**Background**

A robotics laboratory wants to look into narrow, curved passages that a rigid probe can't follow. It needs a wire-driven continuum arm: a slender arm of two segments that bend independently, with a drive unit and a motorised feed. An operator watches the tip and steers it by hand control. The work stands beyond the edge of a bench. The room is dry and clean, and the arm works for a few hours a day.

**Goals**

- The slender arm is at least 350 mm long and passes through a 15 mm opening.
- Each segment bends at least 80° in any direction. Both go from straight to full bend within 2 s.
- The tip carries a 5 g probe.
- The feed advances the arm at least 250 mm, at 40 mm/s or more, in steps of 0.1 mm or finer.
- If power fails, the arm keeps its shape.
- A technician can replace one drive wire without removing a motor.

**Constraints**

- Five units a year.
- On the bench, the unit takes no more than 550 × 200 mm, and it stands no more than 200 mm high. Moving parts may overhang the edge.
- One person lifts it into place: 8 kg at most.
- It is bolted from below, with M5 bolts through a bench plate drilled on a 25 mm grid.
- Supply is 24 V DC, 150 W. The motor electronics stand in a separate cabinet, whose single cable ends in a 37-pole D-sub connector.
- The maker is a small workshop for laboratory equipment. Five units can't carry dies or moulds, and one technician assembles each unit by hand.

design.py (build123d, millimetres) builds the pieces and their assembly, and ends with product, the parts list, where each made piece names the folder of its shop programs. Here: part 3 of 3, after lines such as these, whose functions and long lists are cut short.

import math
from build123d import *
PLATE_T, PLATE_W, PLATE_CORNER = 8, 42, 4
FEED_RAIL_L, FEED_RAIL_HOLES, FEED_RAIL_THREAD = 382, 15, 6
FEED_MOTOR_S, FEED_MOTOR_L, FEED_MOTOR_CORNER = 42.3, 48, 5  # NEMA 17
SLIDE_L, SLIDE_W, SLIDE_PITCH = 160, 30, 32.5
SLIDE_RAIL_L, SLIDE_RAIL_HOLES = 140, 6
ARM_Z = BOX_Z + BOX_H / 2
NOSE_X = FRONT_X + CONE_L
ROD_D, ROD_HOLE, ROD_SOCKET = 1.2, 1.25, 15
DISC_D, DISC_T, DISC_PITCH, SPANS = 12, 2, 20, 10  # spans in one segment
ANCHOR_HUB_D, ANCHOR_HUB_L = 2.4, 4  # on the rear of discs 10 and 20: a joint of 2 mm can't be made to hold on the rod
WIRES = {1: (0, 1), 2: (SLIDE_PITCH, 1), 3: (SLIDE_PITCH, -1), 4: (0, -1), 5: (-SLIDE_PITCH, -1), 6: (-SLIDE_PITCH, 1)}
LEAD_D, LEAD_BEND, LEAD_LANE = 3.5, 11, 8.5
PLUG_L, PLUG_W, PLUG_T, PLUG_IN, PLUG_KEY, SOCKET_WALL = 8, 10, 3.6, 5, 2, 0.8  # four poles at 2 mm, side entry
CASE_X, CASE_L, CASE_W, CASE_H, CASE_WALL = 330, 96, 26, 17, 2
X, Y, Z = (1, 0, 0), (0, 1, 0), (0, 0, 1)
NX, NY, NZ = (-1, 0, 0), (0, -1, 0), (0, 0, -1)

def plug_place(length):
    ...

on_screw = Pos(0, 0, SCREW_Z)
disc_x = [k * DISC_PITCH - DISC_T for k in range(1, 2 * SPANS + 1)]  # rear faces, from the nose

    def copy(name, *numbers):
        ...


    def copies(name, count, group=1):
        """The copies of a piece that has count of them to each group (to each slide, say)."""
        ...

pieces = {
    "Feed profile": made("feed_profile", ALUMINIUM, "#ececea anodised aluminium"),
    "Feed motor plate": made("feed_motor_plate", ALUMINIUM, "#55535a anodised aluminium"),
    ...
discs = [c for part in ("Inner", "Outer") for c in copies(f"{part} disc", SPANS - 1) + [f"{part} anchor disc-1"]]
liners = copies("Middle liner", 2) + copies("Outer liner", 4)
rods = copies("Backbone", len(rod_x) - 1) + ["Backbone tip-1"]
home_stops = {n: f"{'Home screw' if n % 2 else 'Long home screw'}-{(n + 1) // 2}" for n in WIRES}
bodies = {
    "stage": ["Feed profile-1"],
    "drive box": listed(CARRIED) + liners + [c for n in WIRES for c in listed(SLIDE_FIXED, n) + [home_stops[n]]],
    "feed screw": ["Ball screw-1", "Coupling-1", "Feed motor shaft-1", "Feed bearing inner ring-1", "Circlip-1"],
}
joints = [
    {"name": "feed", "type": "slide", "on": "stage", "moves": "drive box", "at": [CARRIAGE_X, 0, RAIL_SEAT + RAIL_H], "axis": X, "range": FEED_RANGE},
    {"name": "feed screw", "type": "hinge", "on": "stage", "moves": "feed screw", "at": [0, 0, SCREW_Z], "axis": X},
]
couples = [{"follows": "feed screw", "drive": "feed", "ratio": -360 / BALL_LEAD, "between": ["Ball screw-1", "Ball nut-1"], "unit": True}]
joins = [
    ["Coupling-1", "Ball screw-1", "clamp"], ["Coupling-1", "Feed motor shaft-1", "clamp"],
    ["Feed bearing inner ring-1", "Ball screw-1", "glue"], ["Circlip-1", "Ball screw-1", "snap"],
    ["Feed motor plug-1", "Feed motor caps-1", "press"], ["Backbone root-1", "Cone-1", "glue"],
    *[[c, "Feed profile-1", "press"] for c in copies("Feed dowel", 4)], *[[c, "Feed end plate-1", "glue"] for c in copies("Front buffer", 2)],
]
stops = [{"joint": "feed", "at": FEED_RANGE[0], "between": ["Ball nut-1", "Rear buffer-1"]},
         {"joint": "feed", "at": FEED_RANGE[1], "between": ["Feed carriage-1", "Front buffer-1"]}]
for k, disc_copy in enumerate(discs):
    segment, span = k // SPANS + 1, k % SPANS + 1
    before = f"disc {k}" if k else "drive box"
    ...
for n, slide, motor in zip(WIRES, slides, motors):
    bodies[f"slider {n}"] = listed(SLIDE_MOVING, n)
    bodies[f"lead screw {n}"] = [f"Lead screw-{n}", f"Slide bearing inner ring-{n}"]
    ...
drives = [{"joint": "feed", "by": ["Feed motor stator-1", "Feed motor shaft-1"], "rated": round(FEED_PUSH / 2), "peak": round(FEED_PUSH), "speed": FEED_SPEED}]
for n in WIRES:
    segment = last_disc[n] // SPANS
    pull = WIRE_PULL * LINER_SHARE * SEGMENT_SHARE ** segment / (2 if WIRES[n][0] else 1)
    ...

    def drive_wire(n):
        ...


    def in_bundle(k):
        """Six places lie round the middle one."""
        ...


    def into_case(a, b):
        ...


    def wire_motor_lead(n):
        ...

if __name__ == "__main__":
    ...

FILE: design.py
    def feed_motor_lead():
        start = (on_screw * plug_place(FEED_MOTOR_L) * Pos(0, PLUG_L, 0)).position
        y, z = PLATE_W / 2 + LEAD_D + 1, CASE_WALL + LEAD_D / 2  # along the foot of the profile
        way = [(start, Y), ([start.X, FEED_MOTOR_S / 2, start.Z], Y), ([start.X + LEAD_BEND, FEED_MOTOR_S / 2 + LEAD_BEND, start.Z], X)]  # round the rear cap
        way += [([PLATE_T, y, z], X), ([CASE_X - CASE_L, y, z], X)]
        return {"d": LEAD_D, "finish": "black rubber", "through": [["stage", *point] for point in way] + into_case(*in_bundle(1))}

    # ------------------------------------------------------------ order of assembly
    def put(names, way=None, travel=20, **more):
        return {"put": [names] if isinstance(names, str) else names, **({"from": way, "travel": travel} if way else {}), **more}

    def group(name, *steps):
        return {"group": name, "steps": list(steps)}

    def slide_steps(n):
        inward, outward = (NZ, Z) if WIRES[n][1] > 0 else (Z, NZ)
        return [
            group(f"slider {n}", put(f"Slider-{n}"), put(f"Lead nut-{n}", NX, 15), put(copies("Lead nut screw", 2, n), NX, 12)),
            group(f"home {n}", put(home_stops[n]), put(f"Home lock nut-{n}", X, 12), put(f"Slide end plate-{n}", X, 10)),
            group(f"spindle {n}", put(f"Slide motor plate-{n}"), put([f"Wire motor-{n}", f"Lead screw-{n}"], NX, SLIDE_L + 5),
                  put(copies("Wire motor screw", 4, n), X, 12), put(f"Wire motor plug-{n}", Y, 8), put(f"@slider {n}", X, 105),
                  put([f"Slide bearing inner ring-{n}", f"Slide bearing outer ring-{n}"], X, 8), put(f"@home {n}", X, 50)),
            group(f"slide {n}", put(f"Slide base-{n}"), put(copies("Slide dowel", 2, n), inward, 10), put(f"Slide rail-{n}", inward, 10),
                  put(copies("Slide rail screw", SLIDE_RAIL_HOLES, n), inward, 15), put(f"Slide guide block-{n}", X, 100),
                  put(f"@spindle {n}", inward, 20), put(copies("Slide plate screw", 4, n), outward, 15), put(copies("Slider screw", 4, n), inward, 25),
                  put(f"Crimp plate-{n}", inward, 10), put(copies("Crimp screw", 4, n), inward, 12)),
        ]

    # The ball nut's screws are tightened once the end plate holds the screw, with the carriage run up to it.
    # The coupling is clamped on the motor's shaft first, as the plate covers that hub's screw; its front hub is clamped last.
    # The box is built up on the adapter, tier by tier, and is opened from the top again: it is never carried loose. The screws of its
    # lugs and clips take 0.2 N m, which is 14 MPa on the nylon under their washers.
    # The discs are bonded in a comb jig, which holds them square at their pitch, with two 0.55 wires through their holes to clock them.
    # Each wire is clamped under its crimp plate on the bench, and stays coiled there until it is threaded out through wall, cone and discs.
    # With each slider back from home by its pay-out and the arm straight in the comb, a 300 g weight on its free end draws it to 3 N while its sleeve is
    # crimped against the anchor disc. That is 0.13 to 0.21 of stretch; what beds in is taken up by the slide's offset from home, 0.1 N a step.
    # The wire is abraded, degreased and wetted with epoxy where its sleeve sits. The crimp next to the disc is closed first, the weight stays on
    # until the epoxy has cured, and the tail is cut flush. The short wires are done before the long ones are threaded, which leaves the pliers room.
    # Three offcuts, sleeved in the same way with each set of wires, must each hold 120 N, which is more than a stalled motor pulls.
    # To change a wire, cut it, run its slider fully back and take off one side wall: a short-arm key then reaches the crimp screws.
    order = [
        put("Feed profile-1"), put(copy("Feed dowel", 1, 2), X, 8), put(copy("Feed dowel", 3, 4), NX, 8),
        put("Feed rail-1", Z, 10), put(copies("Feed rail screw", FEED_RAIL_HOLES), Z, 15),
        put("Feed guide block-1", NX, 140), put("Feed carriage-1", Z, 15), put(copies("Carriage screw", 4), Z, 40),
        put(["Ball screw-1", "Ball nut-1"], NX, 320),
        group("end plate", put("Feed end plate-1"), put(["Feed bearing inner ring-1", "Feed bearing outer ring-1"], NX, 10),
              put("Bearing retainer-1", NX, 5), put(copies("Retainer screw", 2), NX, 10), put(copies("Front buffer", 2), NX, 5)),
        put("@end plate", X, 16), put(copy("Profile screw", 1, 2), X, 18), put("Circlip-1", X, 5), put(copies("Ball nut screw", 2), NX, 25),
        group("coupled motor", put(["Feed motor caps-1", "Feed motor stator-1", "Feed motor shaft-1"]), put("Coupling-1", X, 20)),
        group("feed motor", put("Feed motor plate-1"), put("@coupled motor", NX, 35),
              put(copies("Feed motor screw", 4), X, 12), put("Feed motor plug-1", Y, 8), put("Buffer post-1", X, 8), put("Rear buffer-1", X, 8)),
        put("@feed motor", NX, 35), put(copy("Profile screw", 3, 4), NX, 18),
        put("Carrying lock-1", NY, 10), put("Carrying screw-1", NY, 20),
        put("Adapter-1", Z, 12), put(copies("Adapter sleeve", 4), Z, 22), put(copies("Adapter washer", 4), Z, 12), put(copies("Adapter screw", 4), Z, 32),
        *[step for n in WIRES for step in slide_steps(n)],
        group("lower tier", put("Floor-1"), *[put(f"@slide {n}", Z, 10) for n in WIRES if WIRES[n][1] < 0], put(copies("Floor screw", 12), NZ, 12)),
        group("upper tier", put("Roof-1"), *[put(f"@slide {n}", NZ, 10) for n in WIRES if WIRES[n][1] > 0], put(copies("Roof screw", 6), Z, 12)),
        put("@lower tier", Z, 20), put(copies("Side wall", 2), Z, 50),
        put(copy("Wall washer", 1, 2), NY, 5), put(copy("Lug screw", 1, 2), NY, 14), put(copy("Wall washer", 3, 4), Y, 5), put(copy("Lug screw", 3, 4), Y, 14),
        put("Front wall-1", Z, 50), put("@upper tier", Z, 50),
        put("Corner clip-1", NY, 15), put("Wall washer-5", NY, 5), put("Clip screw-1", NY, 14),
        put("Corner clip-2", Y, 15), put("Wall washer-6", Y, 5), put("Clip screw-2", Y, 14),
        group("backbone", put("Backbone root-1"), *[put(c, X, 5) for c in rods]),
        group("arm", put("Cone-1"), put(liners, in_place="threaded"), put("@backbone", X, ROD_SOCKET + 5),
              *[put(c, X, 2 * SPANS * DISC_PITCH - x + ANCHOR_HUB_L + 2) for c, x in zip(discs, disc_x)]),
        put("@arm", X, 10), put(copies("Cone screw", 4), X, 20), put(copies("Wire sleeve", 6), X, 5),
        group("connector", put("Connector case-1"), put("Base connector-1", Y, 12), put(copies("Connector nut", 2), NY, CASE_W),
              put(copies("Screw lock", 2), Y, 10), put("Cable tie-1", in_place="tied")),
        put("@connector", Y, 10), put(copies("Case screw", 2), Y, 16), put(copies("Cable clamp", 2), Z, 10), put(copies("Clamp screw", 4), Z, 12),
    ]

    def bends(pitch_1, yaw_1, pitch_2, yaw_2):
        """The four bend angles of the segments, in degrees, as joint values."""
        return {"segment 1 pitch": pitch_1 / SPANS, "segment 1 yaw": yaw_1 / SPANS, "segment 2 pitch": pitch_2 / SPANS, "segment 2 yaw": yaw_2 / SPANS}

    product = {
        "name": "Two-segment wire-driven continuum arm on a feed stage",
        "yearly": 5,
        "pieces": pieces,
        "bodies": bodies,
        "joins": joins,
        "joints": joints,
        "stops": stops,
        "couples": couples,
        "drives": drives,
        "tools": [{"on": discs[-1], "at": [NOSE_X + 2 * SPANS * DISC_PITCH, 0, ARM_Z], "payload_kg": 0.005}],
        # One supply rail: 24 V, 6.3 A, from the fused supply in the control cabinet, which also holds the pulse controller, the seven
        # chopper drivers with stall detection, and the stop button. That ramps the motors down, and after 0.1 s its relay cuts the drivers' 24 V.
        # The cabinet's cable ends at the base connector:
        #   feed motor, driver 7, set to 0.67 A a phase, a third of the motor's 2 A: pins 1 to 4, the lead along the profile
        #   wire motors 1 to 6, drivers 1 to 6, 0.67 A a phase: pins 5 to 28, the flat band through the two cable clamps
        # Each lead has four cores of AWG 26. There are no brakes, encoders, switches or fans: the drives run open loop, and a stall halts all seven.
        # At each start and after each stop they home at a third of their motors' full current, until the driver reports the stall: the feed on its rear buffer,
        # and then the six sliders on their home screws, which only slackens the wires. Then the sliders go back together by their stored offsets.
        "cables": [drive_wire(n) for n in WIRES] + [wire_motor_lead(n) for n in WIRES] + [feed_motor_lead()],
        "order": order,
        "show": [
            {"move": {"feed": 55, **bends(0, 0, 50, 0)}, "seconds": 1.1},
            {"move": {"feed": 110, **bends(70, 0, -70, 0)}, "seconds": 1.1},
            {"move": {"feed": 165, **bends(0, -70, 0, 80)}, "seconds": 1.1},
            {"move": {"feed": 110, **bends(25, 40, 45, 40)}, "seconds": 1.1},
            {"move": {"feed": 55, **bends(90, 0, 30, 0)}, "seconds": 1.1},
            {"move": {"feed": 0, **bends(0, 0, 0, 0)}, "seconds": 1.1},
        ],
        "stands": False,
        "mounted": ["Feed profile-1"],  # bolted to the bench by the four M5 threads in its underside, with the end plate at the bench's edge
        "spec": {"size": [738, None, 173], "grams": 6000, "volts": 24, "watts": 150},
    }
